**Kick-off memo: ultrasonic smart dustbin for the schools catalogue**

Teachers who buy our ready-built electronics projects keep asking for a small desk bin that opens when a hand comes near its ultrasonic sensor. It must work as a bin and show a class how it works. Plan for 1,000 a year.

**What it must do**
- Hold about a litre of dry litter (gross, under the shut lid), weighing up to 5 N.
- Open the lid by 70 degrees within 1.5 s of a hand coming inside 15 cm, then shut by itself.
- Open by hand, also with flat cells, and stay open for emptying.
- Shut with no more than 0.5 N at the lid's front edge. Pupils will hold the lid down, and that must damage nothing.

**Limits**
- On the desk with the lid shut: 160 mm wide, 140 mm deep and 180 mm high, everything included.
- 400 g at most with cells.
- 6 V from AA cells (IEC LR6, up to 14.5 x 50.5 mm), and no more than 7 W with the lid held.
- One set of cells lasts 30 days at 30 openings a day.
- Dry classrooms only.

**What it must fit**
- The plug-in 5 V controller that schools already program: two rows of 15 pins at 2.54 mm pitch, rows 15.24 mm apart. Its USB socket must be reachable on the finished bin.

**Service**
- A school technician takes it apart and changes any bought unit with hand tools, breaking nothing.

**Money**
- Parts and labour of 18 euros without cells, and no more than 500 euros of tooling for the whole product.

We have printers, a small router, a laser cutter, drills, a vinyl cutter and soldering benches. Our usual suppliers do mouldings, sheet metal, turned parts, circuit boards, gaskets, labels, springs, fasteners and hobby electronics.

---

Sizes are in mm: x to the right, y to the rear from the front wall's outer face, z up from the desk.

**1. What the litter, the hand and a held lid ask**

The litter is only 5 N. The case that sizes the mechanism is a pupil holding the lid down while the motor stalls. The envelope sizes the box.

**2. A tall box**

The inside is 90 x 80 and averages 139 from floor to shut lid: 90 x 80 x 139 = 1.00 litre. A box only 80 high inside could be 102 deep within the limits, and then needs 123 of width. With walls, tabs, motor and its lead that comes to 173, over the 160 allowed. The tall box wins.

**3. Flat 3 mm MDF, cut by laser**

- Moulded walls would break the 500 euro tooling limit.
- Printing about 209 cm³ at some 15 cm³ an hour takes 14 hours a bin, or 14,000 a year, which would keep two printers busy day and night.
- Laser-cut MDF needs no tooling. About 0.07 m² of 3 mm sheet at 730 kg/m³ weighs 153 g. In 6 mm sheet the bin would go from 337 g to about 490 g, over the limit.

The sheet varies from 2.8 to 3.2, so slots and eyes follow each batch's measured thickness. Slots are 0.15 wider than the sheet.

The floor is safe. Taken as a strip only 40 wide across 80, 5 N gives 100 N mm / 60 mm³ = 1.7 MPa, against roughly 20 MPa for MDF.

**4. Walls that unlock by thumb**

Glued finger joints are cheaper but cannot be opened without damage. Instead, the front and rear walls have tabs that pass through the side walls and stand out 7. Each tab has an eye, and a T-shaped key pushed through it bars the side wall's way out. The side walls run 2 past the end walls, because otherwise the slots would be open at the edge.

Four keys serve eight eyes: the upper pair on the left and the lower pair on the right.

**5. An arm that pushes the lid and never pulls it**

A servo on the lid's own pivot would have enough torque, but its gears would resist a hand and would drive the lid down onto fingers. I use a loose arm under the lid. It can only lift, the lid shuts by its weight, and a hand can raise the lid at any time.

- **Lid:** 21 g, centred 45 from its pivot: 0.2 N x 45 = 9 N mm.
- **Push:** the arm meets the lid 74 from the pivot, so it pushes with 9 / 74 = 0.12 N at first, and with 0.14 N at most as the lid rises. Over a lever of up to 54 that is less than 8 N mm.
- **Servo:** a metal-geared 13 g unit gives 60 N mm steady and 180 at stall. A stroke of 90 degrees in 0.6 s needs 150 degrees a second of its 600.
- **Held lid:** 180 / 54 = 3.3 N at the arm's tip. At the outer horn screw this bends the arm with 3.3 x 41 / 40 mm³ = 3.4 MPa. The torque alone puts 180 / 27.8 = 6.5 N on each of the two flange screws.

The arm is 58 long and clears the front wall by 3. It parks 10 degrees below level and ends 80 above. That lifts the lid 70 degrees and leaves it leaning forward, so it falls shut when the arm returns.

The servo's case sits outside the left wall, with only its shaft end inside. With the lead, this takes the width from 110 over the tabs to about 140, but it keeps litter off the case.

**6. A pivot cut from the lid itself**

Two lugs, 6.5 x 3, turn in 8 mm holes in the side walls' ears. Their diagonal is 7.2, so they have 0.8 of play. No pins or hinges are bought. The shut lid rests on two foam strips.

Thrown back by hand, the lid passes upright and leans on a tongue on the rear wall.

**7. Eyes in the front wall**

The HC-SR04's two 16 mm cans pass through 16.4 mm holes at z 115. A spectacle-shaped plate surrounds them. Hot melt holds the cans from behind and peels off to change the sensor.

**8. The battery as a rear foot**

Four AA cells give 6 V. Their box could go under the floor, but then the switch and cells are reached only by turning the bin over. Standing on the desk behind the rear wall, it moves the rear tipping edge from y 88 to 108.5. Two pairs of hook-and-loop tape hold it. They are 4 thick, where foam tape would take 2 but tear whenever the box is changed.

The carrier board sits above it on four screws, clear of the litter. The controller plugs in with its USB socket at the board's right edge, seen from the front.

- A step-up converter keeps the servo supplied as the cells fade.
- Servo and sensor are powered only while they work, for the sake of cell life.
- A shunt lets the controller see a stall and switch the servo off after 0.3 s. A 1.1 A resettable fuse stands ahead of the board, but it can pass about twice that before it trips. On spent cells a stall may draw an estimated 2.2 A for 0.3 s, and the battery box is rated at only 1 A. A box with switch and contacts for 3 A must take its place before release; its size and price are to be checked, and the model still has the 1 A box. The board's own components are specified but not drawn.

**9. Leads**

No lead crosses a moving joint. The sensor's lead is clipped along the front and right walls and leaves through a notch in the rear wall. The servo's lead loops outside the left wall and is held to the rear wall by a releasable tie, as a plain one would have to be cut to change the servo. The battery's red lead has a plug on each side of the fuse, because a soldered fuse could be changed only with an iron. Spare fuses must go out with their pins on, spare battery boxes with their plugs, and spare controllers with power lamp and regulator off.

**Making**

- Laser-cut MDF: floor, four walls, lid, arm, spectacles, and keys from offcuts.
- Drilled afterwards: the servo's screw holes in the left wall, the horn's in the arm, and two of the horn's own, opened to 1.7.
- Die-cut foam: two lid cushions.
- Bought to our drawing: the two-layer carrier board.
- Bought from stock: servo and horn, sensor, controller, sockets, plugs, battery box and its hook-and-loop tape, fuse, clips, tie and fasteners.

**Assembly**

1. Fit sensor, spectacles and a clip to the front wall.
2. Screw the arm to the horn. Fit the servo to the left wall, then the horn to its shaft.
3. Stick on the cushions and the right wall's clips.
4. Solder the sockets to the carrier board. Fit it and the controller to the rear wall.
5. Push front and rear walls onto the floor's tabs. Lower them into the right wall and press in two keys.
6. Plug in the sensor through the open side.
7. Stand the lid's lug in the right ear, lower the left wall over tabs and lug, and press in two keys.
8. Solder a pin to each end of the fuse and sleeve it. Stand the bin up, slide the box onto its tape, push the red lead's plugs onto the fuse, fit the cells, connect and tie the leads, and trim the servo's end angles.

For service, the horn's and board's screws are reached through the open lid with a 2 mm key. The keys pull out by hand.

**Check**

| Target | Verdict |
|---|---|
| About a litre, 5 N | Met gross, 1.00 litre. Only 90 x 80 x 85 = 0.61 litre lies below the sensor's plug |
| Lid opens 70 degrees | To be tested: 70.6 on nominal sizes, and the pivot's play can use up that margin. Trimming the servo's end angle wins it back |
| 15 cm, 1.5 s | To be tested: two readings (0.5 s) plus the stroke (0.6 s) make 1.1 s; the firmware is still to be written |
| Opens by hand, stays open | Met: it leans 105.8 - 10 - 90 = 5.8 degrees past upright, if the bin isn't tipped forward |
| 0.5 N at the lid's edge | Met at rest: 9 / 92 = 0.1 N. The falling lid is to be tested |
| Held lid does no damage | Missed: a stall draws about 1.1 A from new cells and 2.2 A from spent ones, through a battery box rated at 1 A. To be tested besides: the arm's stress is low, but the cut-off is still to be written |
| 160 x 140 x 180 | Met: about 140 x 120 x 160 |
| 400 g | Met by estimate: MDF 153 + cells 92 + battery box 36 + the rest 56 = 337 g |
| 6 V, 7 W | 6 V met; the bay takes the largest cells, at 14.8 pitch and 54.7 long. Power to be tested, and doubtful: the servo takes up to 5.9 V x 0.87 A = 5.1 W, but at their resting voltage new cells would give 6.4 V x 1.1 A = 7.0 W and spent ones 4.8 V x 2.2 A = 10.6 W. Their voltage sags under load, so the true draw is less. If it still measures over 7 W, the converter needs a lower current limit |
| 30 days | To be tested: 1900 mAh / 1.9 mA estimated = 42 days, with the controller's power lamp and regulator taken off. An unaltered one would miss it: its power lamp alone takes about 3 mA, and 30 days allow 1900 mAh / 720 h = 2.6 mA in all |
| Controller fits, USB reachable | Met: two sockets of 15 at 2.54, 15.24 apart; the USB socket faces out, 0.9 inside the board's edge |
| Dry classrooms | Met, but only there: the MDF is bare and the circuit boards are uncovered |
| Hand-tool service | Met: servo, sensor and controller come out with hand tools, the servo lead's tie is released by its latch, the battery box peels off its hook-and-loop tape, and the fuse pulls out of its plugs |
| Shows a class how it works | Met: sensor, servo and boards are in view, and the arm under the open lid |
| 18 euros, 500 euros tooling | Not costed. Parts, labour, the foam's die and the laser's hours for 1,000 a year must be worked out before release. Served by one sheet material, no moulds, pivots cut from the lid and stock electronics |

Weak spots still open:

- The empty bin tips backward easily. With its centre of mass estimated at y 68, 3.3 N x 40.5 / 135 = 1.0 N on the front rim does it. It needs a longer rear foot, for which the depth leaves about 20.
- The tongue is a rest, not a stop for rough hands. 3 N at the open lid's edge puts 55 N on it, and 55 x 9 / 24 mm³ = 21 MPa, about what MDF bears. It must be made wider, and the lid's notch with it.
- The right wall's top and the left wall's foot have no keys. The spare eyes take four more.
- The circuit boards are uncovered, and the servo's and sensor's own plugs can be fitted backwards; they go by the boards' marks. A clear cover and keyed shrouds are still to be drawn.

design.py (build123d, millimetres) builds the pieces and their assembly, and ends with product, the parts list, where each made piece names the folder of its shop programs. Its other words: bodies: what moves as one, the first standing still; joins: how the copies of a body hold; joints: a tree, each at 0 in the pose drawn; stops: copies that meet at the end of a range; followers: pushed along until they touch; cables: drawn only; order: each copy with the way it comes from, and how far; show: about six seconds of the product at work; comes_out: pulls right out; in_place: wound, tied or threaded where it sits; carries: the load of its use; yearly: how many are made in a year; spec: the ratings, loads, sizes and flows of such a product; turn: leaves its place by turning; drives: what moves each axis; tools: tool points with their payload. Part 1 of 2:

FILE: design.py
"""Touchless desk bin of laser-cut MDF. An ultrasonic sensor sees a hand, and a micro servo's arm pushes the lid up.
The front wall's outer face is y = 0."""
import math

from build123d import *


# Box
SHEET = 3  # measured for each batch of MDF (2.8 to 3.2): slots and eyes follow it, and the laser's kerf offset stays as it is
SLOT_W = SHEET + 0.15
SLOT_PLAY = 0.3  # along a slot
LEAD_IN = 0.4  # eases the corners of tabs and lugs into their slots
INSIDE_W = 90
INSIDE_D = 80
MARGIN = 2  # the side walls stand past the front and rear walls
FRONT_H = 135
REAR_H = 149  # under the sweep of the lid's rear edge
SLOPE = 10  # of the side walls' tops and the shut lid
INNER_X = INSIDE_W / 2
OUTER_X = INNER_X + SHEET
MIDDLE_Y = SHEET + INSIDE_D / 2
REAR_Y = INSIDE_D + 2 * SHEET  # the rear wall's outer face
FLOOR_Z = 3
FLOOR_TAB = 40
TONGUE_W = 16
TONGUE_TOP = 158  # a rest for the lid's own 0.2 N, not a handle: it bears 3 N at the lid's edge
NOTCH_W = 5  # lets the sensor lead out at the rear wall's right edge
NOTCH_TOP = 128
NOTCH_H = 11  # passes the lead's flat plug

# Pierced tabs and their keys
TAB_H = 20
TAB_OUT = 7
TAB_LOW, TAB_HIGH = 45, 105
EYE_W, EYE_H = SHEET + 0.4, 10
KEY_HEAD_H = 19.5
KEY_HEAD_L = 3.5
KEY_STEM_L = 7
KEY_GRIP = 0.03  # the stem is this much higher than its eye: a thumb seats it with about 30 N
KEY_TAPER_L, KEY_TAPER = 4, 0.4  # longer than the eye is deep, so that a tight key still reaches through
KEY_DRAW, KEY_WEDGE = 1, 0.2  # the stem's root is a self-locking wedge: a slack key is pushed further in

# Lid, its pivot and its cushions
CUSHION_L = 50
CUSHION_Y = 39  # its middle
CUSHION_T = 2  # red EVA foam, adhesive on its underside only
EAR_R = 7
EAR_HOLE = 8
LUG_W = 6.5
LID_W = 100
LID_L = 95.5
LID_PLAY, LID_EAR_GAP = 0.5, 0.8  # beside each ear, and in front of it
LID_NOTCH_W, LID_NOTCH_D = 18.5, 3
LID_LIFT = 70  # by the servo
LID_OPEN = 105.8  # by hand, for emptying: past upright, it leans on the tongue


def wall_top(y):
    return FRONT_H + (y + MARGIN) * math.tan(math.radians(SLOPE))


PIVOT_Y = REAR_Y + MARGIN - EAR_R
PIVOT_Z = wall_top(PIVOT_Y) + (CUSHION_T + SHEET / 2) / math.cos(math.radians(SLOPE))

# Eyes
EYE_PITCH = 26
EYE_Z = 115
EYE_HOLE = 16.4
RIM_R = 10
NOSE_R = 3.2

# Ultrasonic module, HC-SR04
CAN_D, CAN_H, CAN_MOUTH, CAN_DEPTH = 16, 12, 12.8, 5
MESH_PITCH, MESH_WIRE, MESH_SUNK = 0.9, 0.25, 0.4
CONE_D, CONE_FOOT, CONE_H = 7.5, 2.5, 3.5
PCB = 1.6  # thickness of all boards
SENSOR_L, SENSOR_W = 45, 20
SENSOR_HOLES, SENSOR_HOLE = (41, 16.5), 1.8
CRYSTAL_L, CRYSTAL_W, CRYSTAL_H, CRYSTAL_UP = 10.5, 4, 4, 7.5  # it bears on the front wall
SENSOR_CHIP, SENSOR_CHIP_PITCH = (4, 9, 1.5), 14
SENSOR_Y = SHEET + CRYSTAL_H

# Micro servo, MG90S: z is its shaft, z = 0 the underside of its flange, +x the end with the shaft and lead
SERVO_Y, SERVO_Z = 59, 133  # middle of the case; its motor is at the front end, its shaft at the rear
SERVO_L, SERVO_W, SERVO_DOWN, SERVO_UP = 22.8, 12.2, 17.5, 6.8
SERVO_CORNER = 0.8
SERVO_CAP, SERVO_SEAM = 7, 0.25
SERVO_FLANGE_L, SERVO_FLANGE_T = 32.3, 2.5
SERVO_HOLES, SERVO_HOLE, SERVO_SLIT = 27.8, 2.2, 1
SERVO_OFFSET = 5.3  # of the shaft from the case's middle
SERVO_COLLAR_D, SERVO_COLLAR_H, SERVO_GEAR_D, SERVO_GEAR_X = 11.6, 4, 5.6, -6.6
SERVO_BUSH_D, SERVO_BUSH_L = 4.9, 2
SERVO_BOLTS, SERVO_BOLT_D, SERVO_BOLT_H = (20, 9.4), 2, 1
SERVO_EXIT_UP, SERVO_EXIT = 1.8, (2, 4, 1.5)  # the lead's mouth in the end face, just over the base
SERVO_WINDOW_PLAY = 0.5
SERVO_WALL_HOLE = 2.2
SERVO_SWEEP = 90
STROKE_SECONDS, HOLD_SECONDS = 0.6, 3
SPLINE_D, SPLINE_ROOT, SPLINE_TEETH, SPLINE_H = 4.8, 4.3, 21, 4
COLLAR_TOP = SERVO_UP + SERVO_COLLAR_H
SPLINE_TOP = COLLAR_TOP + SPLINE_H
SHAFT_Y = SERVO_Y + SERVO_OFFSET
SERVO_MOUTH = (SERVO_L / 2 - SERVO_OFFSET, 0, SERVO_EXIT_UP - SERVO_DOWN)

# Horn and lift arm
HORN_REACH, HORN_T, HORN_TIP_D = 16, 1.5, 4
HORN_HUB_D, HORN_GAP, HORN_WEB = 7, 0.5, 1.2
HORN_HOLES, HORN_HOLE = (4.75, 10.25), 1  # the spare ones
HORN_TOP = SPLINE_TOP + HORN_WEB
ARM_SCREWS = (7.5, 13)  # from the shaft
ARM_SCREW_HOLE = 1.7  # through the arm, and two of the horn's holes opened to it
ARM_REACH, ARM_W = 58, 9
ARM_TAIL, ARM_HOLE = 7, 5  # the hole clears the centre screw's head
ARM_NOSE_R, ARM_RUB_R = 6.5, 2
ARM_PARK = 10  # below level

# Screws: thread, length, the head's diameter, height and rounding, and its hexagon socket (0 for a cross)
SERVO_SCREW = (2, 8, 3.6, 1.8, 0.9, 0)  # pan head with a collar
SERVO_SCREW_COLLAR = (4.9, 0.6)  # diameter, height
ARM_SCREW = (1.6, 6, 3.2, 1.3, 0.65, 0)  # ISO 7045
HORN_SCREW = (2.5, 5, 4.5, 2.5, 0.25, 2)  # ISO 4762, as the MG90S's metal shaft is tapped M2.5; a key reaches it through the open lid
BOARD_SCREW = (3, 12, 5.7, 1.65, 1.4, 2)  # ISO 7380; a key reaches it through the open lid
SCREW_PLAY = 0.2

# Nuts: across the flats, height
SERVO_NUT_FLATS, SERVO_NUT_H = 4, 1.2  # DIN 562 M2
ARM_NUT = (3.2, 1.3)  # ISO 4032 M1.6, in place of a thread cut in the thin MDF, which would strip
BOARD_NUT = (5.5, 2.4)  # ISO 4032 M3
SPACER_D, SPACER_L = 6, 4

# Carrier board on the rear wall: seen from behind, x runs to the right and y up
BOARD_L, BOARD_W, BOARD_CORNER = 70, 44, 3
BOARD_Z = 98
BOARD_HOLES, BOARD_HOLE = (62, 36), 3.2
WALL_HOLE = 3.4
PIN_HOLE = 1
NANO_AT, SENSOR_SOCKET_AT, BATTERY_SOCKET_AT, SERVO_HEADER_AT = (-11, 0), (-14, 16), (-17, -15), (19, 15)

# Pins, sockets and plugs at 2.54 pitch
PITCH, PIN, PIN_OUT, PIN_TAIL = 2.54, 0.64, 6, 3
PIN_GRIP = 0.6  # a contact's opening, which its pin spreads
STRIP_H = 8.5
HEADER_BACK = 1.5  # from an angled header's holes to its bar
PLUG_L = 14
NANO_L, NANO_W, NANO_ROWS, NANO_PINS = 43.2, 18, 15.24, 15  # Arduino Nano
NANO_USB, NANO_USB_OUT, NANO_CHIP, NANO_BUTTON = (9, 7.7, 4), 1.5, (7, 7, 1.2), (3.5, 6, 2)  # mini-B socket
XH_PITCH, XH_END, XH_W, XH_H, XH_SHIFT = 2.5, 2.45, 5.75, 7, -0.5  # JST XH socket
XH_WALL, XH_FLOOR, XH_MATED, XH_RIB = 0.8, 2, 9.8, 1

# Leads, and what holds them to the walls
SERVO_WIRE, WIRE = 1.1, 1.3
CLIP_SIDE, CLIP_T, CLIP_GAP, CLIP_W = 12, 1, WIRE, 6
CLIP_YS, CLIP_Z = (28, 52), 78  # on the right wall
CLIP_X = 16  # on the front wall, where it takes any pull off the sensor's plug
TIE_X, TIE_Z, TIE_PITCH = -38.5, 110, 7  # through two holes in the rear wall
TIE_W, TIE_T, TIE_HEAD = 2.5, 1, (5, 3.6, 4.7)
TIE_TAIL = 10  # left on, so that the tie can be closed again
FUSE_L, FUSE_W, FUSE_T = 14, 8, 4  # with its sleeve
FUSE_END = FUSE_L / 2 + PLUG_L  # from its middle to where the red lead enters a plug
FUSE_X, FUSE_Y = 17, 95  # it lies on the battery box

# Battery box for four IEC LR6 cells: z = 0 is its taped face, +x the end with the switch and leads
BOX_L, BOX_W, BOX_H, BOX_CORNER = 68, 64, 18.5, 1.5
BOX_Z = BOX_W / 2  # it stands on the desk, which carries its weight
BOX_WALL, BOX_BAY_L, BOX_CRADLE = 1.6, 56, 4
COVER_L, COVER_T, COVER_PLAY = 59, 1.8, 0.1
KNOB_X, KNOB, KNOB_FOOT, KNOB_TRAVEL = 29.5, (3.4, 4.8, 3.4), (5.4, 4.8, 1), 3
BOX_LEAD_Y, BOX_LEAD_Z = -26, 5
CELL_D, CELL_L, CELL_PIP_D, CELL_PIP_H, CELL_PITCH = 14.3, 50.3, 5.1, 1.2, 14.8
CONTACT_W, CONTACT_T, CONTACT_SLIT, CONTACT_STUD, CONTACT_SPRING_D = 10, 0.3, 0.26, 0.7, 8
TAPE_L, TAPE_W, TAPE_T, TAPE_PITCH = 50, 20, 4, 30  # hook-and-loop pairs, drawn closed
BAY_X = BOX_WALL - BOX_L / 2 + BOX_BAY_L / 2
CELL_Z = BOX_WALL + CELL_D / 2
CELL_ROWS = [((k - 1.5) * CELL_PITCH, (-1) ** k) for k in range(4)]  # y, and the way that plus points
CONTACT_PLATES = [(-1, -1, 1), (-1, 1, 1), (1, 0, 1), (1, -1.5, 0), (1, 1.5, 0)]  # end of the bay, place in pitches, 1 if it bridges two cells
CELL_PLUS = BOX_BAY_L / 2 - CONTACT_T - CONTACT_STUD

UP = (Align.CENTER, Align.CENTER, Align.MIN)
DOWN = (Align.CENTER, Align.CENTER, Align.MAX)


def row(count, pitch):
    return [(k - (count - 1) / 2) * pitch for k in range(count)]


def corners(length, width):
    return [(x, y) for x in row(2, length) for y in row(2, width)]


# ---- Laser-cut pieces, each drawn flat


def end_wall_sketch(height):
    """What the front and rear walls share: four pierced tabs and the floor's slot."""
    with BuildSketch() as wall:
        Rectangle(INSIDE_W, height, align=(Align.CENTER, Align.MIN))
        with Locations((0, TAB_LOW), (0, TAB_HIGH)):
            Rectangle(2 * (OUTER_X + TAB_OUT), TAB_H)
        chamfer([v for v in wall.vertices() if abs(v.X) > OUTER_X], LEAD_IN)
        with Locations((0, TAB_LOW), (0, TAB_HIGH)):
            with GridLocations(2 * OUTER_X + SHEET, 0, 2, 1):  # a key grips its eye's top and bottom, and bars the side wall's way out
                Rectangle(EYE_W, EYE_H, mode=Mode.SUBTRACT)
        with Locations((0, FLOOR_Z + SHEET / 2)):
            Rectangle(FLOOR_TAB + SLOT_PLAY, SLOT_W, mode=Mode.SUBTRACT)
    return wall.sketch


def side_wall_sketch():
    """What the side walls share: the sloping top, the ear and five slots."""
    back = REAR_Y + MARGIN
    with BuildSketch() as wall:
        Polygon((-MARGIN, 0), (back, 0), (back, PIVOT_Z), (PIVOT_Y, wall_top(PIVOT_Y)), (-MARGIN, FRONT_H), align=None)
        with Locations((PIVOT_Y, PIVOT_Z)):
            Circle(EAR_R)
            Circle(EAR_HOLE / 2, mode=Mode.SUBTRACT)
        with Locations((MIDDLE_Y, TAB_LOW), (MIDDLE_Y, TAB_HIGH)):
            with GridLocations(INSIDE_D + SHEET, 0, 2, 1):
                Rectangle(SLOT_W, TAB_H + SLOT_PLAY, mode=Mode.SUBTRACT)
        with Locations((MIDDLE_Y, FLOOR_Z + SHEET / 2)):
            Rectangle(FLOOR_TAB + SLOT_PLAY, SLOT_W, mode=Mode.SUBTRACT)
    return wall.sketch


def make_front_wall():
    with BuildPart() as wall:
        extrude(end_wall_sketch(FRONT_H), amount=SHEET)
        with Locations(*[(x, EYE_Z) for x in row(2, EYE_PITCH)]):
            Hole(EYE_HOLE / 2)
    return wall.part


def make_rear_wall():
    with BuildPart() as wall:
        extrude(end_wall_sketch(REAR_H), amount=SHEET)
        with BuildSketch():
            with Locations((0, REAR_H)):
                Rectangle(TONGUE_W, TONGUE_TOP - REAR_H, align=(Align.CENTER, Align.MIN))
        extrude(amount=SHEET)
        with BuildSketch():
            with Locations((INNER_X, NOTCH_TOP)):
                Rectangle(NOTCH_W, NOTCH_H, align=Align.MAX)
        extrude(amount=SHEET, mode=Mode.SUBTRACT)
        with Locations(*[(x, BOARD_Z + y) for x, y in corners(*BOARD_HOLES)]):
            Hole(WALL_HOLE / 2)  # for the carrier board
        with Locations(*[(TIE_X + x, TIE_Z) for x in row(2, TIE_PITCH)]):
            Hole(WALL_HOLE / 2)  # for the cable tie
    return wall.part


def make_left_wall():
    with BuildPart() as wall:
        extrude(side_wall_sketch(), amount=SHEET)
        with BuildSketch():
            with Locations((SERVO_Y, SERVO_Z)):
                Rectangle(SERVO_L + SERVO_WINDOW_PLAY, SERVO_W + SERVO_WINDOW_PLAY)
        extrude(amount=SHEET, mode=Mode.SUBTRACT)
        with Locations(*[(SERVO_Y + y, SERVO_Z) for y in row(2, SERVO_HOLES)]):
            Hole(SERVO_WALL_HOLE / 2)
    return wall.part


def make_right_wall():
    with BuildPart() as wall:
        extrude(side_wall_sketch(), amount=SHEET)
    return wall.part


def make_floor():
    with BuildPart() as floor:
        with BuildSketch() as plan:
            Rectangle(INSIDE_W, INSIDE_D)
            Rectangle(INSIDE_W + 2 * SHEET, FLOOR_TAB)
            Rectangle(FLOOR_TAB, INSIDE_D + 2 * SHEET)
            chamfer([v for v in plan.vertices() if abs(v.X) > INNER_X + 1 or abs(v.Y) > INSIDE_D / 2 + 1], LEAD_IN)
        extrude(amount=SHEET)
    return floor.part


def make_lid():
    """The pivot is the x axis; two lugs, part of the sheet, turn in the ears."""
    with BuildPart() as lid:
        with BuildSketch() as plan:
            with Locations((0, LUG_W / 2)):
                Rectangle(LID_W, LID_L, align=(Align.CENTER, Align.MAX))
                Rectangle(LID_NOTCH_W, LID_NOTCH_D, align=(Align.CENTER, Align.MAX), mode=Mode.SUBTRACT)  # round the tongue
            with Locations(*[(x, -LUG_W / 2) for x in row(2, LID_W)]):  # round the ears
                Rectangle(LID_W - INSIDE_W + 2 * LID_PLAY, EAR_R + LID_EAR_GAP - LUG_W / 2, align=(Align.CENTER, Align.MAX), mode=Mode.SUBTRACT)
            chamfer([v for v in plan.vertices() if abs(v.X) > OUTER_X and v.Y > -EAR_R], LEAD_IN)
        extrude(amount=SHEET)
    return lid.part


def make_key():
    """The stem enters a tab's eye at x = 0."""
    half = (EYE_H + KEY_GRIP) / 2
    flank = [(-KEY_DRAW, half + KEY_WEDGE), (0, half), (KEY_STEM_L - KEY_TAPER_L, half), (KEY_STEM_L, half - KEY_TAPER)]
    with BuildPart() as key:
        with BuildSketch():
            with Locations((-KEY_DRAW, 0)):
                Rectangle(KEY_HEAD_L, KEY_HEAD_H, align=(Align.MAX, Align.CENTER))
            Polygon(*[(x, -y) for x, y in flank], *reversed(flank), align=None)
        extrude(amount=SHEET)
    return key.part


def make_spectacles():
    drop = math.sqrt((RIM_R + NOSE_R) ** 2 - (EYE_PITCH / 2) ** 2)  # the nose's arc touches both rims
    with BuildPart() as spectacles:
        with BuildSketch():
            with Locations((0, RIM_R)):
                Rectangle(EYE_PITCH, RIM_R, align=(Align.CENTER, Align.MAX))
            Polygon((-EYE_PITCH / 2, 0), (0, -drop), (EYE_PITCH / 2, 0), align=None)
            with GridLocations(EYE_PITCH, 0, 2, 1):
                Circle(RIM_R)
                Circle(EYE_HOLE / 2, mode=Mode.SUBTRACT)
            with Locations((0, -drop)):
                Circle(NOSE_R, mode=Mode.SUBTRACT)
        extrude(amount=SHEET)
    return spectacles.part


def make_lift_arm():
    """The servo's shaft is the z axis; the corner at -y rubs the lid."""
    with BuildPart() as arm:
        with BuildSketch() as plan:
            with Locations(((ARM_REACH - ARM_TAIL) / 2, 0)):
                SlotOverall(ARM_REACH + ARM_TAIL, ARM_W)
            Rectangle(ARM_REACH, ARM_W, align=(Align.MIN, Align.CENTER))
            rub, nose = plan.vertices().group_by(Axis.X)[-1].sort_by(Axis.Y)
            fillet(nose, ARM_NOSE_R)
            fillet(plan.vertices().sort_by_distance(rub)[0], ARM_RUB_R)
        extrude(amount=SHEET)
        Hole(ARM_HOLE / 2)
        with Locations(*[(x, 0) for x in ARM_SCREWS]):
            Hole(ARM_SCREW_HOLE / 2)
    return arm.part


# ---- Die-cut foam


def make_cushion():
    with BuildPart() as cushion:
        Box(CUSHION_L, SHEET, CUSHION_T, align=UP)
    return cushion.part


# ---- Carrier board


def make_carrier_board():
    pins = [(NANO_AT[0] + x, NANO_AT[1] + y) for x in row(NANO_PINS, PITCH) for y in row(2, NANO_ROWS)]
    for (x, y), count, pitch in ((SENSOR_SOCKET_AT, 4, XH_PITCH), (BATTERY_SOCKET_AT, 2, XH_PITCH), (SERVO_HEADER_AT, 3, PITCH)):
        pins += [(x + step, y) for step in row(count, pitch)]
    with BuildPart() as board:
        with BuildSketch():
            RectangleRounded(BOARD_L, BOARD_W, BOARD_CORNER)
        extrude(amount=PCB)
        with Locations(*corners(*BOARD_HOLES)):
            Hole(BOARD_HOLE / 2)
        with Locations(*pins):
            Hole(PIN_HOLE / 2)
    return board.part


# ---- Bought: servo and horn


def spline_sketch():
    with BuildSketch() as spline:
        Polygon(*[Vector((SPLINE_ROOT if k % 2 else SPLINE_D) / 2, 0).rotate(Axis.Z, 180 * k / SPLINE_TEETH) for k in range(2 * SPLINE_TEETH)], align=None)
    return spline.sketch


def make_servo_case():
    with BuildPart() as case:
        with BuildSketch(Plane.XY.offset(-SERVO_DOWN)):
            with Locations((-SERVO_OFFSET, 0)):
                RectangleRounded(SERVO_L, SERVO_W, SERVO_CORNER)
        extrude(amount=SERVO_DOWN + SERVO_UP)
        chamfer(case.faces().sort_by(Axis.Z)[0].edges(), SERVO_SEAM)
        with BuildSketch(Plane.XY.offset(SERVO_CAP - SERVO_DOWN), Plane.XY.offset(-4 * SERVO_SEAM)):  # seams of base, middle and gear cover
            with Locations((-SERVO_OFFSET, 0)):
                Rectangle(SERVO_L + 1, SERVO_W + 1)
                RectangleRounded(SERVO_L - 2 * SERVO_SEAM, SERVO_W - 2 * SERVO_SEAM, SERVO_CORNER, mode=Mode.SUBTRACT)
        extrude(amount=SERVO_SEAM, mode=Mode.SUBTRACT)
        with BuildSketch():
            with Locations((-SERVO_OFFSET, 0)):
                RectangleRounded(SERVO_FLANGE_L, SERVO_W, SERVO_CORNER)
                with GridLocations(SERVO_HOLES, 0, 2, 1):
                    Circle(SERVO_HOLE / 2, mode=Mode.SUBTRACT)
                with GridLocations(SERVO_FLANGE_L, 0, 2, 1):
                    Rectangle(SERVO_FLANGE_L - SERVO_HOLES, SERVO_SLIT, mode=Mode.SUBTRACT)
        extrude(amount=SERVO_FLANGE_T)
        with BuildSketch(Plane.XY.offset(SERVO_UP)):
            Circle(SERVO_COLLAR_D / 2)
            with Locations((SERVO_GEAR_X, 0)):
                Circle(SERVO_GEAR_D / 2)
        extrude(amount=SERVO_COLLAR_H)
        with Locations((0, 0, COLLAR_TOP)):
            Hole(SERVO_BUSH_D / 2, SERVO_BUSH_L)
        with Locations(*[(x - SERVO_OFFSET, y, -SERVO_DOWN) for x, y in corners(*SERVO_BOLTS)]):
            Cylinder(SERVO_BOLT_D / 2, SERVO_BOLT_H, align=UP, mode=Mode.SUBTRACT)
        with Locations(SERVO_MOUTH):
            Box(*SERVO_EXIT, mode=Mode.SUBTRACT)
    return case.part


def make_servo_case_screws():
    """The heads of the four screws that hold the servo's base."""
    with BuildPart() as heads:
        with Locations(*[(x - SERVO_OFFSET, y, -SERVO_DOWN) for x, y in corners(*SERVO_BOLTS)]):
            Cylinder(SERVO_BOLT_D / 2, SERVO_BOLT_H, align=UP)
            for turn in (0, 90):
                Box(0.6 * SERVO_BOLT_D, 0.15 * SERVO_BOLT_D, SERVO_BOLT_H / 2, rotation=(0, 0, turn), align=UP, mode=Mode.SUBTRACT)
    return heads.part


def make_servo_output():
    with BuildPart() as output:
        with Locations((0, 0, COLLAR_TOP - SERVO_BUSH_L)):
            Cylinder(SPLINE_D / 2, SERVO_BUSH_L, align=UP)
        extrude(Pos(0, 0, COLLAR_TOP) * spline_sketch(), amount=SPLINE_H)
        with Locations((0, 0, SPLINE_TOP)):
            Hole(HORN_SCREW[0] / 2, SPLINE_H + SERVO_BUSH_L - HORN_GAP)
    return output.part


def make_horn():
    with BuildPart() as horn:
        with BuildSketch(Plane.XY.offset(HORN_TOP)):
            Circle(HORN_HUB_D / 2)
            tip = HORN_REACH - HORN_TIP_D / 2
            Polygon((0, -0.45 * HORN_HUB_D), (tip, -HORN_TIP_D / 2), (tip, HORN_TIP_D / 2), (0, 0.45 * HORN_HUB_D), align=None)
            with Locations((tip, 0)):
                Circle(HORN_TIP_D / 2)
        extrude(amount=-HORN_T)
        with Locations((0, 0, HORN_TOP)):
            Cylinder(HORN_HUB_D / 2, SPLINE_H + HORN_WEB - HORN_GAP, align=DOWN)
        extrude(Pos(0, 0, COLLAR_TOP) * spline_sketch(), amount=SPLINE_H, mode=Mode.SUBTRACT)
        Hole((HORN_SCREW[0] + SCREW_PLAY) / 2)
        with Locations(*[(x, 0) for x in HORN_HOLES]):
            Hole(HORN_HOLE / 2)
        with Locations(*[(x, 0) for x in ARM_SCREWS]):
            Hole(ARM_SCREW_HOLE / 2)
    return horn.part


# ---- Bought: ultrasonic module, with z = 0 the face that carries the cans


def make_sensor_board():
    with BuildPart() as board:
        Box(SENSOR_L, SENSOR_W, PCB, align=DOWN)
        with Locations(*corners(*SENSOR_HOLES)):
            Hole(SENSOR_HOLE / 2)
    return board.part


def make_sensor_can():
    with BuildPart() as can:
        Cylinder(CAN_D / 2, CAN_H, align=UP)
        fillet(can.faces().sort_by(Axis.Z)[-1].edges(), 0.5)
        with Locations((0, 0, CAN_H)):
            Hole(CAN_MOUTH / 2, CAN_DEPTH)
    return can.part


def make_sensor_mesh():
    """The black liner of a can, closed by wire gauze."""
    inner, count = CAN_MOUTH / 2 - MESH_WIRE, int(CAN_MOUTH / MESH_PITCH)
    with BuildPart() as mesh:
        with Locations((0, 0, CAN_H - CAN_DEPTH)):
            Cylinder(CAN_MOUTH / 2, CAN_DEPTH - MESH_SUNK, align=UP)
        with Locations((0, 0, CAN_H - CAN_DEPTH + MESH_WIRE)):
            Cylinder(inner, CAN_DEPTH - MESH_SUNK - 2 * MESH_WIRE, align=UP, mode=Mode.SUBTRACT)
        with BuildSketch(Plane.XY.offset(CAN_H - MESH_SUNK)):
            with Locations(*[(x, y) for x in row(count, MESH_PITCH) for y in row(count, MESH_PITCH) if math.hypot(x, y) < inner - MESH_PITCH / 2]):
                Rectangle(MESH_PITCH - MESH_WIRE, MESH_PITCH - MESH_WIRE)
        extrude(amount=-MESH_WIRE, mode=Mode.SUBTRACT)
    return mesh.part


def make_sensor_cone():
    """The bright resonator behind the gauze."""
    foot = CAN_H - CAN_DEPTH + MESH_WIRE
    with BuildPart() as cone:
        with BuildSketch(Plane.XZ):
            Polygon((0, foot), (CONE_FOOT / 2, foot), (CONE_D / 2, foot + CONE_H), (CONE_D / 2 - MESH_WIRE, foot + CONE_H), (0, foot + CONE_H / 2), align=None)
        revolve(axis=Axis.Z)
    return cone.part


def make_sensor_crystal():
    with BuildPart() as crystal:
        with BuildSketch():
            with Locations((0, CRYSTAL_UP)):
                SlotOverall(CRYSTAL_L, CRYSTAL_W)
        extrude(amount=CRYSTAL_H)
    return crystal.part


def make_sensor_back():
    """Three chips, and the angled header whose four pins point down."""
    with BuildPart() as back:
        with Locations(*[(x, 0, -PCB) for x in row(3, SENSOR_CHIP_PITCH)]):
            Box(*SENSOR_CHIP, align=DOWN)
        with Locations((0, (PITCH - SENSOR_W) / 2, -PCB)):
            Box(4 * PITCH, PITCH, PITCH, align=DOWN)
        with Locations(*[(x, -(SENSOR_W + PIN_OUT) / 2, -PCB - PITCH / 2) for x in row(4, PITCH)]):
            Box(PIN, PIN_OUT, PIN)
    return back.part


# ---- Bought: Arduino Nano, with z = 0 the face of its pin bars that rests on the sockets


def make_nano_board():
    with BuildPart() as board:
        with Locations((0, 0, PITCH)):
            Box(NANO_L, NANO_W, PCB, align=UP)
    return board.part


def make_nano_parts():
    """Pin bars, processor and reset button."""
    with BuildPart() as parts:
        with GridLocations(0, NANO_ROWS, 1, 2):
            Box(NANO_PINS * PITCH, PITCH, PITCH, align=UP)
        with GridLocations(PITCH, NANO_ROWS, NANO_PINS, 2):
            Box(PIN, PIN, PIN_OUT, align=DOWN)
        with Locations((-2 * PITCH, 0, PITCH + PCB)):
            Box(*NANO_CHIP, rotation=(0, 0, 45), align=UP)
        with Locations((2 * PITCH, 0, PITCH + PCB)):
            Box(*NANO_BUTTON, align=UP)
    return parts.part


def make_nano_usb():
    length, width, height = NANO_USB
    with BuildPart() as usb:
        with Locations(((length - NANO_L) / 2 - NANO_USB_OUT, 0, PITCH + PCB + height / 2)):
            Box(length, width, height)
            with Locations((-1, 0, 0)):
                Box(length - 2, width - 0.8, height - 0.8, mode=Mode.SUBTRACT)
    return usb.part


# ---- Bought: sockets, header and plugs, with z = 0 the board's top and the pins in a row along x


def make_nano_socket():
    with BuildPart() as strip:
        Box(NANO_PINS * PITCH, PITCH, STRIP_H, align=UP)
        with GridLocations(PITCH, 0, NANO_PINS, 1):
            Box(PIN, PIN, PIN_TAIL, align=DOWN)
        with Locations(*[(x, 0, STRIP_H) for x in row(NANO_PINS, PITCH)]):
            Box(PIN_GRIP, PIN_GRIP, PIN_OUT + 0.5, align=DOWN, mode=Mode.SUBTRACT)
    return strip.part


def make_servo_header():
    """Angled toward +y, so that the plug lies flat and sticks out past the board's edge."""
    with BuildPart() as header:
        with Locations((0, HEADER_BACK + PITCH / 2, 0)):
            Box(3 * PITCH, PITCH, PITCH, align=UP)
        with Locations(*[(x, 0, -PIN_TAIL) for x in row(3, PITCH)]):
            Box(PIN, PIN, PIN_TAIL + (PITCH + PIN) / 2, align=UP)
        with Locations(*[(x, 0, PITCH / 2) for x in row(3, PITCH)]):
            Box(PIN, HEADER_BACK + PITCH + PIN_OUT, PIN, align=(Align.CENTER, Align.MIN, Align.CENTER))
    return header.part


def crimp_plug(ways):
    """A 2.54 mm crimp housing; z = 0 is its mouth."""
    with BuildPart() as plug:
        Box(ways * PITCH, PITCH, PLUG_L, align=UP)
        with GridLocations(PITCH, 0, ways, 1):
            Box(PIN_GRIP, PIN_GRIP, PIN_OUT + 0.5, align=UP, mode=Mode.SUBTRACT)
        with Locations(*[(x, 0, PLUG_L) for x in row(ways, PITCH)]):
            Box(PITCH - 0.8, PITCH - 0.8, 2, align=DOWN, mode=Mode.SUBTRACT)  # where the wires enter
    return plug.part


def xh_socket(ways):
    """JST XH, upright; two slots in one wall take the plug's ribs, so that it fits one way only."""
    span = (ways - 1) * XH_PITCH
    with BuildPart() as socket:
        with Locations((0, XH_SHIFT, 0)):
            Box(span + 2 * XH_END, XH_W, XH_H, align=UP)
        with Locations((0, XH_SHIFT, XH_FLOOR)):
            Box(span + 2 * (XH_END - XH_WALL), XH_W - 2 * XH_WALL, XH_H, align=UP, mode=Mode.SUBTRACT)
        with Locations(*[(x, XH_SHIFT + XH_W / 2, XH_FLOOR) for x in row(2, span)]):
            Box(XH_RIB, 2 * XH_WALL, XH_H, align=UP, mode=Mode.SUBTRACT)
        with Locations(*[(x, 0, -PIN_TAIL) for x in row(ways, XH_PITCH)]):
            Box(PIN, PIN, PIN_TAIL + XH_H - 1, align=UP)
    return socket.part


def xh_plug(ways):
    span = (ways - 1) * XH_PITCH
    with BuildPart() as plug:
        with Locations((0, XH_SHIFT, XH_FLOOR)):
            Box(span + 2 * (XH_END - XH_WALL), XH_W - 2 * XH_WALL, XH_MATED - XH_FLOOR, align=UP)
        with Locations((0, XH_SHIFT, XH_MATED)):
            Box(span + 2 * XH_END, XH_W - 2 * XH_WALL, XH_WALL, align=DOWN)  # the lip that fingers pull on
        with Locations(*[(x, XH_SHIFT + XH_W / 2 - XH_WALL, XH_FLOOR) for x in row(2, span)]):
            Box(XH_RIB, 2 * XH_WALL, XH_H - XH_FLOOR, align=UP)
        with GridLocations(XH_PITCH, 0, ways, 1):
            Box(PIN_GRIP, PIN_GRIP, XH_H, align=UP, mode=Mode.SUBTRACT)
        with Locations(*[(x, 0, XH_MATED) for x in row(ways, XH_PITCH)]):
            Box(XH_PITCH - 0.7, XH_PITCH - 0.7, 2, align=DOWN, mode=Mode.SUBTRACT)  # where the wires enter
    return plug.part


def make_servo_plug():
    return crimp_plug(3)


def make_eye_plug():
    return crimp_plug(4)


def make_fuse_plug():
    return crimp_plug(1)


def make_sensor_socket():
    return xh_socket(4)


def make_sensor_plug():
    return xh_plug(4)


def make_battery_socket():
    return xh_socket(2)


def make_battery_plug():
    return xh_plug(2)


def make_cable_clip():
    """Self-adhesive, for a flat lead that runs along x and slips in from +y."""
    with BuildPart() as clip:
        Box(CLIP_SIDE, CLIP_SIDE, CLIP_T, align=UP)
        with Locations((0, 0, CLIP_T)):
            Box(CLIP_W, CLIP_SIDE - 2 * CLIP_T, CLIP_GAP + CLIP_T, align=UP)
            Box(CLIP_W, CLIP_SIDE - 4 * CLIP_T, CLIP_GAP, align=UP, mode=Mode.SUBTRACT)
        with Locations((0, CLIP_SIDE / 2, CLIP_T)):
            Box(CLIP_W, CLIP_SIDE, CLIP_GAP / 2, align=UP, mode=Mode.SUBTRACT)
    return clip.part


def make_cable_tie():
    """Releasable, drawn tight round the wall and the servo's lead, its tail cut to a stub; y = 0 is the wall's inner face."""
    depth = SHEET + SERVO_WIRE
    with BuildPart() as tie:
        with BuildSketch():
            with Locations((0, depth / 2)):
                RectangleRounded(TIE_PITCH + TIE_T, depth + 2 * TIE_T, 1.5 * TIE_T)
                RectangleRounded(TIE_PITCH - TIE_T, depth, 0.5 * TIE_T, mode=Mode.SUBTRACT)
        extrude(amount=TIE_W / 2, both=True)
        with Locations((TIE_PITCH / 2, 0, 0)):
            Box(*TIE_HEAD, align=(Align.CENTER, Align.MAX, Align.CENTER))
            Box(TIE_T, TIE_HEAD[1] + TIE_TAIL, TIE_W, align=(Align.CENTER, Align.MAX, Align.CENTER))
    return tie.part


# ---- Bought: battery box and cells


def cover_sketch(play):
    """The cover's dovetail, at the box's -x end."""
    with BuildSketch(Plane.YZ.offset(-BOX_L / 2)) as tail:
        Polygon((1 + play - BOX_W / 2, BOX_H - COVER_T), (BOX_W / 2 - 1 - play, BOX_H - COVER_T), (BOX_W / 2 - 2 - play, BOX_H), (2 + play - BOX_W / 2, BOX_H), align=None)
    return tail.sketch


def make_battery_box():
    with BuildPart() as box:
        with BuildSketch():
            RectangleRounded(BOX_L, BOX_W, BOX_CORNER)
        extrude(amount=BOX_H)
        with Locations((BAY_X, 0, BOX_WALL + BOX_CRADLE)):
            Box(BOX_BAY_L, 4 * CELL_PITCH, BOX_H, align=UP, mode=Mode.SUBTRACT)
        with Locations(*[(BAY_X, y, CELL_Z) for y, _ in CELL_ROWS]):
            Cylinder(CELL_D / 2, BOX_BAY_L, rotation=(0, 90, 0), mode=Mode.SUBTRACT)
        extrude(cover_sketch(0), amount=COVER_L, dir=(1, 0, 0), mode=Mode.SUBTRACT)
        with Locations((KNOB_X, 0, BOX_H)):  # the switch's slot
            Box(KNOB[0] + 2 * COVER_PLAY, KNOB[1] + KNOB_TRAVEL, KNOB[2], mode=Mode.SUBTRACT)
        with Locations((KNOB_X, 0, BOX_H - KNOB[2] / 2)):
            Box(KNOB_FOOT[0] + 2 * COVER_PLAY, KNOB_FOOT[1] + KNOB_TRAVEL, KNOB_FOOT[2], align=DOWN, mode=Mode.SUBTRACT)
        for end, y, bridge in CONTACT_PLATES:  # slits that hold the contact plates
            with Locations((BAY_X + end * (BOX_BAY_L - CONTACT_T) / 2, y * CELL_PITCH, BOX_WALL / 2)):
                Box(CONTACT_SLIT, CONTACT_W + bridge * CELL_PITCH, CELL_Z, align=UP, mode=Mode.SUBTRACT)
        with Locations((BOX_L / 2, BOX_LEAD_Y, BOX_LEAD_Z)):  # where the leads come out
            Box(4, 2, 4, mode=Mode.SUBTRACT)
    return box.part


def make_battery_cover():
    with BuildPart() as cover:
        extrude(cover_sketch(COVER_PLAY), amount=COVER_L, dir=(1, 0, 0))
        with Locations(*[(x - BOX_L / 3, 0, BOX_H) for x in row(5, 2)]):
            Box(0.8, 0.4 * BOX_W, 1, mode=Mode.SUBTRACT)  # grip for the thumb
    return cover.part


def make_battery_switch():
    with BuildPart() as knob:
        with Locations((KNOB_X, -KNOB_TRAVEL / 2, BOX_H)):
            Box(*KNOB)
            with Locations((0, 0, -KNOB[2] / 2)):
                Box(*KNOB_FOOT, align=DOWN)
    return knob.part


def make_battery_contacts():
    """Plates that put the cells in series: a stud at each plus, a conical spring at each minus."""
    spring_l = BOX_BAY_L - 2 * CONTACT_T - CONTACT_STUD - CELL_L
    with BuildPart() as contacts:
        for end, y, bridge in CONTACT_PLATES:
            with Locations((BAY_X + end * (BOX_BAY_L - CONTACT_T) / 2, y * CELL_PITCH, BOX_WALL / 2)):
                Box(CONTACT_T, CONTACT_W + bridge * CELL_PITCH, CELL_Z + CONTACT_W / 2 - BOX_WALL / 2, align=UP)
        for y, way in CELL_ROWS:
            with Locations(Location((BAY_X + way * CELL_PLUS, y, CELL_Z), (0, 90 * way, 0))):
                Cylinder(CELL_PIP_D / 2, CONTACT_STUD, align=UP)
            with Locations(Location((BAY_X - way * (BOX_BAY_L / 2 - CONTACT_T), y, CELL_Z), (0, 90 * way, 0))):
                Cone(CONTACT_SPRING_D / 2, CELL_PIP_D / 2, spring_l, align=UP)
    return contacts.part


def make_battery_tape():
    """A closed pair of hook-and-loop strips, adhesive on both outer faces."""
    with BuildPart() as tape:
        Box(TAPE_L, TAPE_W, TAPE_T, align=UP)
    return tape.part


def make_battery_fuse():
    """A resettable fuse, shrunk into a sleeve, with a pin at each end for the red lead's plugs; the pins lie along x."""
    with BuildPart() as fuse:
        with BuildSketch(Plane.YZ):
            SlotOverall(FUSE_W, FUSE_T)
        extrude(amount=FUSE_L / 2, both=True)
        chamfer(fuse.faces().filter_by(Axis.X).edges(), FUSE_T / 4)
        Box(FUSE_L + 2 * PIN_OUT, PIN, PIN)
    return fuse.part


def make_cell():
    with BuildPart() as cell:
        Cylinder(CELL_D / 2, CELL_L - CELL_PIP_H, align=UP)
        chamfer(cell.edges().filter_by(GeomType.CIRCLE), 0.4)
        Cylinder(CELL_PIP_D / 2, CELL_L, align=UP)
    return cell.part


# ---- Bought: fasteners


def machine_screw(d, length, head_d, head_h, rounding, socket):
    with BuildPart() as screw:
        Cylinder(head_d / 2, head_h, align=UP)
        fillet(screw.faces().sort_by(Axis.Z)[-1].edges(), rounding)
        with BuildSketch(Plane.XY.offset(head_h)):
            if socket:
                RegularPolygon(socket / 2, 6, major_radius=False)
            else:
                for turn in (0, 90):
                    Rectangle(0.55 * head_d, 0.12 * head_d, rotation=turn)
        extrude(amount=-0.6 * head_h, mode=Mode.SUBTRACT)
        Cylinder(d / 2, length, align=DOWN)
        chamfer(screw.faces().sort_by(Axis.Z)[0].edges(), 0.12 * d)
    return screw.part


def hex_nut(d, flats, height):
    with BuildPart() as nut:
        with BuildSketch():
            RegularPolygon(flats / 2, 6, major_radius=False)
        extrude(amount=height)
        Hole(d / 2)
    return nut.part


def make_servo_screw():
    collar_d, collar_h = SERVO_SCREW_COLLAR
    with BuildPart() as screw:
        Cylinder(collar_d / 2, collar_h, align=UP)
        fillet(screw.faces().sort_by(Axis.Z)[-1].edges(), collar_h / 2)
        add(machine_screw(*SERVO_SCREW))
    return screw.part


def make_arm_screw():
    return machine_screw(*ARM_SCREW)


def make_horn_screw():
    return machine_screw(*HORN_SCREW)


def make_board_screw():
    return machine_screw(*BOARD_SCREW)


def make_servo_nut():
    """Square, so that the end of the servo's case keeps it from turning."""
    with BuildPart() as nut:
        Box(SERVO_NUT_FLATS, SERVO_NUT_FLATS, SERVO_NUT_H, align=UP)
        Hole(SERVO_SCREW[0] / 2)
    return nut.part


def make_arm_nut():
    return hex_nut(ARM_SCREW[0], *ARM_NUT)


def make_board_nut():
    return hex_nut(BOARD_SCREW[0], *BOARD_NUT)


def make_spacer():
    with BuildPart() as spacer:
        Cylinder(SPACER_D / 2, SPACER_L, align=UP)
        chamfer(spacer.edges().filter_by(GeomType.CIRCLE), 0.2)
        Hole(BOARD_HOLE / 2)
    return spacer.part


# ---- Where the units sit

SERVO = Location(Plane((-OUTER_X - SERVO_FLANGE_T, SHAFT_Y, SERVO_Z), x_dir=(0, 1, 0), z_dir=(1, 0, 0)))
OUTPUT = SERVO * Rot(0, 0, 180 + ARM_PARK)
LID = Location((0, PIVOT_Y, PIVOT_Z), (SLOPE, 0, 0))
SENSOR = Location((0, SENSOR_Y, EYE_Z), (90, 0, 0))
EYE_PLUG = SENSOR * Location((0, -SENSOR_W / 2, -PCB - PITCH / 2), (90, 0, 0))
BACK = Location(Plane((0, REAR_Y, BOARD_Z), x_dir=(-1, 0, 0), z_dir=(0, 1, 0)))
BOARD_TOP = BACK * Pos(0, 0, SPACER_L + PCB)
NANO = BOARD_TOP * Pos(*NANO_AT, STRIP_H)
SERVO_HEADER = BOARD_TOP * Pos(*SERVO_HEADER_AT)
SERVO_PLUG = SERVO_HEADER * Location((0, HEADER_BACK + PITCH, PITCH / 2), (-90, 0, 0))
SENSOR_PLUG = BOARD_TOP * Pos(*SENSOR_SOCKET_AT)
BATTERY_PLUG = BOARD_TOP * Pos(*BATTERY_SOCKET_AT)
BATTERY = Location(Plane((0, REAR_Y + TAPE_T, BOX_Z), x_dir=(1, 0, 0), z_dir=(0, 1, 0)))
FUSE = Location((FUSE_X, FUSE_Y, BOX_W + FUSE_T / 2))
FLIP = Rot(180, 0, 0)


def on_side(x):
    """A flat piece that stands along y, from x to x + SHEET."""
    return Location(Plane.YZ.offset(x))


def key_place(side, z, way):
    """A key beside the left (-1) or right (1) wall, pushed in from the front (1) or from behind (-1)."""
    x = side * (OUTER_X + SHEET / 2) - way * SHEET / 2
    return Location(Plane((x, 0 if way > 0 else REAR_Y, z), x_dir=(0, way, 0), z_dir=(way, 0, 0)))


def at(place, x=0, y=0, z=0):
    return list((place * Pos(x, y, z)).position)


def lead(d, colours, stations):
    """Wires side by side. A station is a point, the way on, and the step from one wire to the next."""
    return [{"d": d, "finish": colour + " plastic", "through": [["frame", list(Vector(*point) + k * Vector(*step)), list(way)] for point, way, step in stations]}
            for k, colour in zip(row(len(colours), 1), colours)]

if __name__ == "__main__":
    key, cushion, tape, clip, cell = make_key(), make_cushion(), make_battery_tape(), make_cable_clip(), make_cell()
    can, mesh, cone, nano_socket = make_sensor_can(), make_sensor_mesh(), make_sensor_cone(), make_nano_socket()
    servo_screw, servo_nut, arm_screw, arm_nut = make_servo_screw(), make_servo_nut(), make_arm_screw(), make_arm_nut()
    board_screw, board_nut, spacer, fuse_plug = make_board_screw(), make_board_nut(), make_spacer(), make_fuse_plug()
    flanges = [SERVO * Pos(x - SERVO_OFFSET, 0, 0) for x in row(2, SERVO_HOLES)]
    eyes = [SENSOR * Pos(x, 0, 0) for x in row(2, EYE_PITCH)]
    posts = [BACK * Pos(x, y, 0) for x, y in corners(*BOARD_HOLES)]
    clips = [Plane((INNER_X, y, CLIP_Z), x_dir=(0, -1, 0), z_dir=(-1, 0, 0)) for y in CLIP_YS] + [Plane((CLIP_X, SHEET, CLIP_Z), x_dir=(-1, 0, 0), z_dir=(0, 1, 0))]
    assembly = Compound(children=[
        Location((0, MIDDLE_Y, FLOOR_Z)) * make_floor(),  # Floor-1
        Location((0, SHEET, 0), (90, 0, 0)) * make_front_wall(),  # Front wall-1
        Location((0, REAR_Y, 0), (90, 0, 0)) * make_rear_wall(),  # Rear wall-1
        on_side(-OUTER_X) * make_left_wall(),  # Left wall-1
        on_side(INNER_X) * make_right_wall(),  # Right wall-1
        key_place(-1, TAB_HIGH, 1) * key,  # Key-1
        key_place(1, TAB_LOW, 1) * key,  # Key-2
        key_place(-1, TAB_HIGH, -1) * key,  # Key-3
        key_place(1, TAB_LOW, -1) * key,  # Key-4
        LID * Pos(0, 0, -SHEET / 2) * make_lid(),  # Lid-1
        *[Location((x, CUSHION_Y, wall_top(CUSHION_Y)), (SLOPE, 0, 90)) * cushion for x in row(2, INSIDE_W + SHEET)],  # Cushion
        Location((0, 0, EYE_Z), (90, 0, 0)) * make_spectacles(),  # Spectacles-1
        SENSOR * make_sensor_board(),  # Sensor board-1
        *[eye * can for eye in eyes],  # Sensor can
        *[eye * mesh for eye in eyes],  # Sensor mesh
        *[eye * cone for eye in eyes],  # Sensor cone
        SENSOR * make_sensor_crystal(),  # Sensor crystal-1
        SENSOR * make_sensor_back(),  # Sensor header-1
        EYE_PLUG * make_eye_plug(),  # Eye plug-1
        *[Location(plane) * clip for plane in clips],  # Cable clip
        Location((TIE_X, REAR_Y - SHEET, TIE_Z)) * make_cable_tie(),  # Cable tie-1
        SERVO * make_servo_case(),  # Servo case-1
        SERVO * make_servo_case_screws(),  # Servo base heads-1
        *[flange * FLIP * servo_screw for flange in flanges],  # Servo screw
        *[flange * Pos(0, 0, SERVO_FLANGE_T + SHEET) * servo_nut for flange in flanges],  # Servo nut
        OUTPUT * make_servo_output(),  # Servo output-1
        OUTPUT * make_horn(),  # Horn-1
        OUTPUT * Pos(0, 0, HORN_TOP) * make_horn_screw(),  # Horn screw-1
        OUTPUT * Pos(0, 0, HORN_TOP) * make_lift_arm(),  # Lift arm-1
        *[OUTPUT * Pos(x, 0, HORN_TOP - HORN_T) * FLIP * arm_screw for x in ARM_SCREWS],  # Arm screw
        *[OUTPUT * Pos(x, 0, HORN_TOP + SHEET) * arm_nut for x in ARM_SCREWS],  # Arm nut
        *[post * Pos(0, 0, -SHEET) * FLIP * board_screw for post in posts],  # Board screw
        *[post * spacer for post in posts],  # Spacer
        BACK * Pos(0, 0, SPACER_L) * make_carrier_board(),  # Carrier board-1
        *[post * Pos(0, 0, SPACER_L + PCB) * board_nut for post in posts],  # Board nut
        *[NANO * Pos(0, y, -STRIP_H) * nano_socket for y in row(2, NANO_ROWS)],  # Nano socket
        NANO * make_nano_board(),  # Nano board-1
        NANO * make_nano_parts(),  # Nano pins-1
        NANO * make_nano_usb(),  # Nano USB-1
        SERVO_HEADER * make_servo_header(),  # Servo header-1
        SERVO_PLUG * make_servo_plug(),  # Servo plug-1
        SENSOR_PLUG * make_sensor_socket(),  # Sensor socket-1
        SENSOR_PLUG * make_sensor_plug(),  # Sensor plug-1
        BATTERY_PLUG * make_battery_socket(),  # Battery socket-1
        BATTERY_PLUG * make_battery_plug(),  # Battery plug-1
        *[BATTERY * Pos(0, y, -TAPE_T) * tape for y in row(2, TAPE_PITCH)],  # Battery tape
        BATTERY * make_battery_box(),  # Battery box-1
        BATTERY * make_battery_contacts(),  # Battery contacts-1
        BATTERY * make_battery_switch(),  # Battery switch-1
        BATTERY * make_battery_cover(),  # Battery cover-1
        FUSE * make_battery_fuse(),  # Battery fuse-1
        *[FUSE * Location((way * FUSE_L / 2, 0, 0), (0, 90 * way, 0)) * fuse_plug for way in (1, -1)],  # Fuse plug
        *[BATTERY * Location((BAY_X + way * (CELL_PLUS - CELL_L), y, CELL_Z), (0, 90 * way, 0)) * cell for y, way in CELL_ROWS],  # Cell
    ])


def copies(name, count):
    return [f"{name}-{k + 1}" for k in range(count)]


def mdf(folder):
    return {"folder": folder, "material": "MDF", "finish": "MDF"}


def bought(name, material, finish, grams, **more):
    return {"bought": name, "material": material, "finish": finish, "grams": grams, **more}


SERVO_UNIT = "hobby servo micro 13 g MG90S, metal gears, 0.18 N m, 4.8 to 6 V"
SENSOR_UNIT = "ultrasonic distance sensor module HC-SR04, 5 V 15 mA"
NANO_UNIT = "Arduino Nano v3 controller module, 5 V 20 mA"
BATTERY_UNIT = "switched battery case for 4 AA cells with sliding cover and spring contacts, 6 V 1 A"
LEFT, RIGHT, FORE, AFT, ABOVE, BELOW = [-1, 0, 0], [1, 0, 0], [0, -1, 0], [0, 1, 0], [0, 0, 1], [0, 0, -1]
LEAD_X, LEAD_Y = INNER_X - CLIP_T - CLIP_GAP / 2, SHEET + CLIP_T + CLIP_GAP / 2  # the sensor lead runs along the right and front walls
HOOK = XH_MATED + 5  # over the board, where the leads turn into their plugs: no further out than the battery box
NOTCH_Z = NOTCH_TOP - NOTCH_H / 2
ALONE = (0, 0, 0)  # the step of a single wire

product = {
    "name": "Ultrasonic",
    "yearly": 1000,
    "pieces": {
        "Floor": mdf("floor"),
        "Front wall": mdf("front_wall"),
        "Rear wall": mdf("rear_wall"),
        "Left wall": mdf("left_wall"),
        "Right wall": mdf("right_wall"),
        "Key": mdf("key"),
        "Lid": mdf("lid"),
        "Spectacles": mdf("spectacles"),
        "Lift arm": mdf("lift_arm"),
        "Cushion": {"folder": "cushion", "material": "foam", "finish": "#e0304a foam"},
        "Battery tape": bought("self-adhesive hook-and-loop tape 20 wide, nylon, a 50 mm pair", "PA6", "white plastic", 0.8),
        "Carrier board": {"folder": "carrier_board", "material": "FR4", "finish": "green plastic"},
        "Servo case": bought(SERVO_UNIT, "PC", "#38342c plastic", 12.6),  # its smoky case is half clear
        "Servo base heads": bought(SERVO_UNIT, "steel", "nickel", 0.08),
        "Servo output": bought(SERVO_UNIT, "brass", "brass", 0.7,
                               threads=[{"male": False, "d": HORN_SCREW[0], "pitch": 0.45, "from": [0, 0, SPLINE_TOP], "to": [0, 0, COLLAR_TOP - SERVO_BUSH_L + HORN_GAP]}]),
        "Horn": bought("servo horn, single arm 16 mm, 21-tooth spline 4.8", "PA6", "black plastic", 0.3),
        "Horn screw": {"bought": "ISO4762 M2.5x5"},
        "Servo screw": bought("pan washer head screw M2 x 8, cross recess", "steel", "nickel", 0.3,
                              threads=[{"male": True, "d": SERVO_SCREW[0], "pitch": 0.4, "from": [0, 0, 0], "to": [0, 0, -SERVO_SCREW[1]]}]),
        "Servo nut": bought("square thin nut DIN 562 M2", "steel", "zinc steel", 0.12,
                            threads=[{"male": False, "d": SERVO_SCREW[0], "pitch": 0.4, "from": [0, 0, 0], "to": [0, 0, SERVO_NUT_H]}]),
        "Arm screw": {"bought": "ISO7045 M1.6x6", "finish": "nickel"},
        "Arm nut": {"bought": "ISO4032 M1.6", "finish": "nickel"},
        "Board screw": {"bought": "ISO7380 M3x12"},
        "Board nut": {"bought": "ISO4032 M3"},
        "Spacer": bought("round spacer M3 x 4, bore 3.2, outside 6, nylon", "PA6", "white plastic", 0.1),
        "Sensor board": bought(SENSOR_UNIT, "FR4", "#1d4fa0 plastic", 2.8),
        "Sensor can": bought(SENSOR_UNIT, "aluminium", "aluminium", 1.7),
        "Sensor mesh": bought(SENSOR_UNIT, "ABS", "black plastic", 0.3),
        "Sensor cone": bought(SENSOR_UNIT, "aluminium", "aluminium", 0.1),
        "Sensor crystal": bought(SENSOR_UNIT, "steel", "nickel", 0.5),
        "Sensor header": bought(SENSOR_UNIT, "PBT", "black plastic", 1),
        "Nano board": bought(NANO_UNIT, "FR4", "#1d4fa0 plastic", 3),
        "Nano pins": bought(NANO_UNIT, "PBT", "black plastic", 2.5),
        "Nano USB": bought(NANO_UNIT, "steel", "nickel", 0.7),
        "Nano socket": bought("socket strip for Arduino Nano, 15 ways at 2.54 mm, 3 A", "PBT", "black plastic", 0.7),
        "Servo header": bought("servo pin strip, angled, 3 ways at 2.54 mm, 3 A", "PBT", "black plastic", 0.2),
        # Each plug comes crimped to its lead. Those of servo and sensor have no key, as sold, and go by the marks on the boards
        "Servo plug": bought("JR plug, 3 ways, 2.54 mm, 3 A", "PBT", "black plastic", 0.4),
        "Eye plug": bought("crimp plug, 4 ways, 2.54 mm, 3 A", "PBT", "black plastic", 0.5),
        "Sensor socket": bought("JST XH socket B4B-XH-A, 4 ways, 3 A", "PA6", "white plastic", 0.4),
        "Sensor plug": bought("JST XH plug XHP-4, 4 ways, 3 A", "PA6", "white plastic", 0.4),
        "Battery socket": bought("JST XH socket B2B-XH-A, 2 ways, 3 A", "PA6", "white plastic", 0.2),
        "Battery plug": bought("JST XH plug XHP-2, 2 ways, 3 A", "PA6", "white plastic", 0.2),
        "Cable clip": bought("self-adhesive flat cable clip 12 x 12, nylon", "PA6", "white plastic", 0.3),
        "Cable tie": bought("releasable cable tie 100 x 2.5, nylon", "PA6", "white plastic", 0.2, flexible=True),
        "Battery box": bought(BATTERY_UNIT, "ABS", "black plastic", 26),
        "Battery contacts": bought(BATTERY_UNIT, "steel", "nickel", 2.6),
        "Battery switch": bought(BATTERY_UNIT, "ABS", "grey plastic", 0.1),
        "Battery cover": bought(BATTERY_UNIT, "ABS", "black plastic", 7.4),
        "Battery fuse": bought("resettable fuse 1.1 A hold, 30 V, with a 0.64 mm pin on each wire end, in a heat-shrink sleeve", "PVC", "black plastic", 0.6),
        "Fuse plug": bought("crimp plug, 1 way, 2.54 mm, 3 A", "PBT", "black plastic", 0.15),
        "Cell": {"bought": "CELL AA", "grams": 23},
    },
    "bodies": {
        "frame": ["Floor-1"],
        "arm": ["Servo output-1", "Horn-1", "Horn screw-1", "Lift arm-1", *copies("Arm screw", 2), *copies("Arm nut", 2)],
        "lid": ["Lid-1"],
        "battery cover": ["Battery cover-1"],
        "switch": ["Battery switch-1"],
    },
    "joins": [
        *[[name, wall, "press"] for name, wall in zip(copies("Key", 4), ["Front wall-1"] * 2 + ["Rear wall-1"] * 2)],
        ["Spectacles-1", "Front wall-1", "glue"],
        *[[name, "Front wall-1", "glue"] for name in copies("Sensor can", 2)],  # hot melt from behind, which peels off to change the sensor
        # Cushions, clips and battery tape stick by their own adhesive; the tape's two halves peel apart by hand
        ["Cushion-1", "Left wall-1", "glue"],
        ["Cushion-2", "Right wall-1", "glue"],
        *[[name, wall, "glue"] for name, wall in zip(copies("Cable clip", 3), ["Right wall-1"] * 2 + ["Front wall-1"])],
        *[[name, other, "glue"] for name in copies("Battery tape", 2) for other in ("Rear wall-1", "Battery box-1")],
        *[[name, "Carrier board-1", "solder"] for name in (*copies("Nano socket", 2), "Servo header-1", "Sensor socket-1", "Battery socket-1")],
        ["Cable tie-1", "Rear wall-1", "tie"],
        ["Battery contacts-1", "Battery box-1", "press"],
        # The Nano and the plugs hold by sprung contacts, and pull off by hand
        *[["Nano pins-1", name, "press"] for name in copies("Nano socket", 2)],
        ["Eye plug-1", "Sensor header-1", "press"],
        ["Servo plug-1", "Servo header-1", "press"],
        ["Sensor plug-1", "Sensor socket-1", "press"],
        ["Battery plug-1", "Battery socket-1", "press"],
        *[[name, "Battery fuse-1", "press"] for name in copies("Fuse plug", 2)],
        # A drop of locking lacquer, which has no join here, secures the horn's screw and the nuts of arm and servo
    ],
    "joints": [
        {"name": "servo", "type": "hinge", "on": "frame", "moves": "arm", "at": at(SERVO, z=COLLAR_TOP), "axis": LEFT, "range": [0, SERVO_SWEEP]},
        {"name": "lid", "type": "hinge", "on": "frame", "moves": "lid", "at": at(LID), "axis": LEFT, "range": [0, LID_OPEN]},
        # The battery box's cover and switch click into detents of their own, which are not drawn
        {"name": "battery cover", "type": "slide", "on": "frame", "moves": "battery cover", "at": at(BATTERY, z=BOX_H), "axis": LEFT, "range": [0, COVER_L], "comes_out": True},
        {"name": "switch", "type": "slide", "on": "frame", "moves": "switch", "at": at(BATTERY, KNOB_X, 0, BOX_H), "axis": BELOW, "range": [0, KNOB_TRAVEL]},
    ],
    "stops": [{"joint": "lid", "at": 0, "between": ["Lid-1", "Cushion-1"]}, {"joint": "lid", "at": LID_OPEN, "between": ["Lid-1", "Rear wall-1"]}],
    "followers": [{"joint": "lid", "between": ["Lid-1", "Lift arm-1"], "toward": -1}],
    "drives": [{"joint": "servo", "by": ["Servo case-1", "Servo output-1"], "rated": 0.06, "peak": 0.18, "speed": 600, "brake": False}],
    "tools": [{"on": "Lift arm-1", "at": at(OUTPUT, ARM_REACH, 0, HORN_TOP + SHEET / 2), "payload_kg": 0.025}],
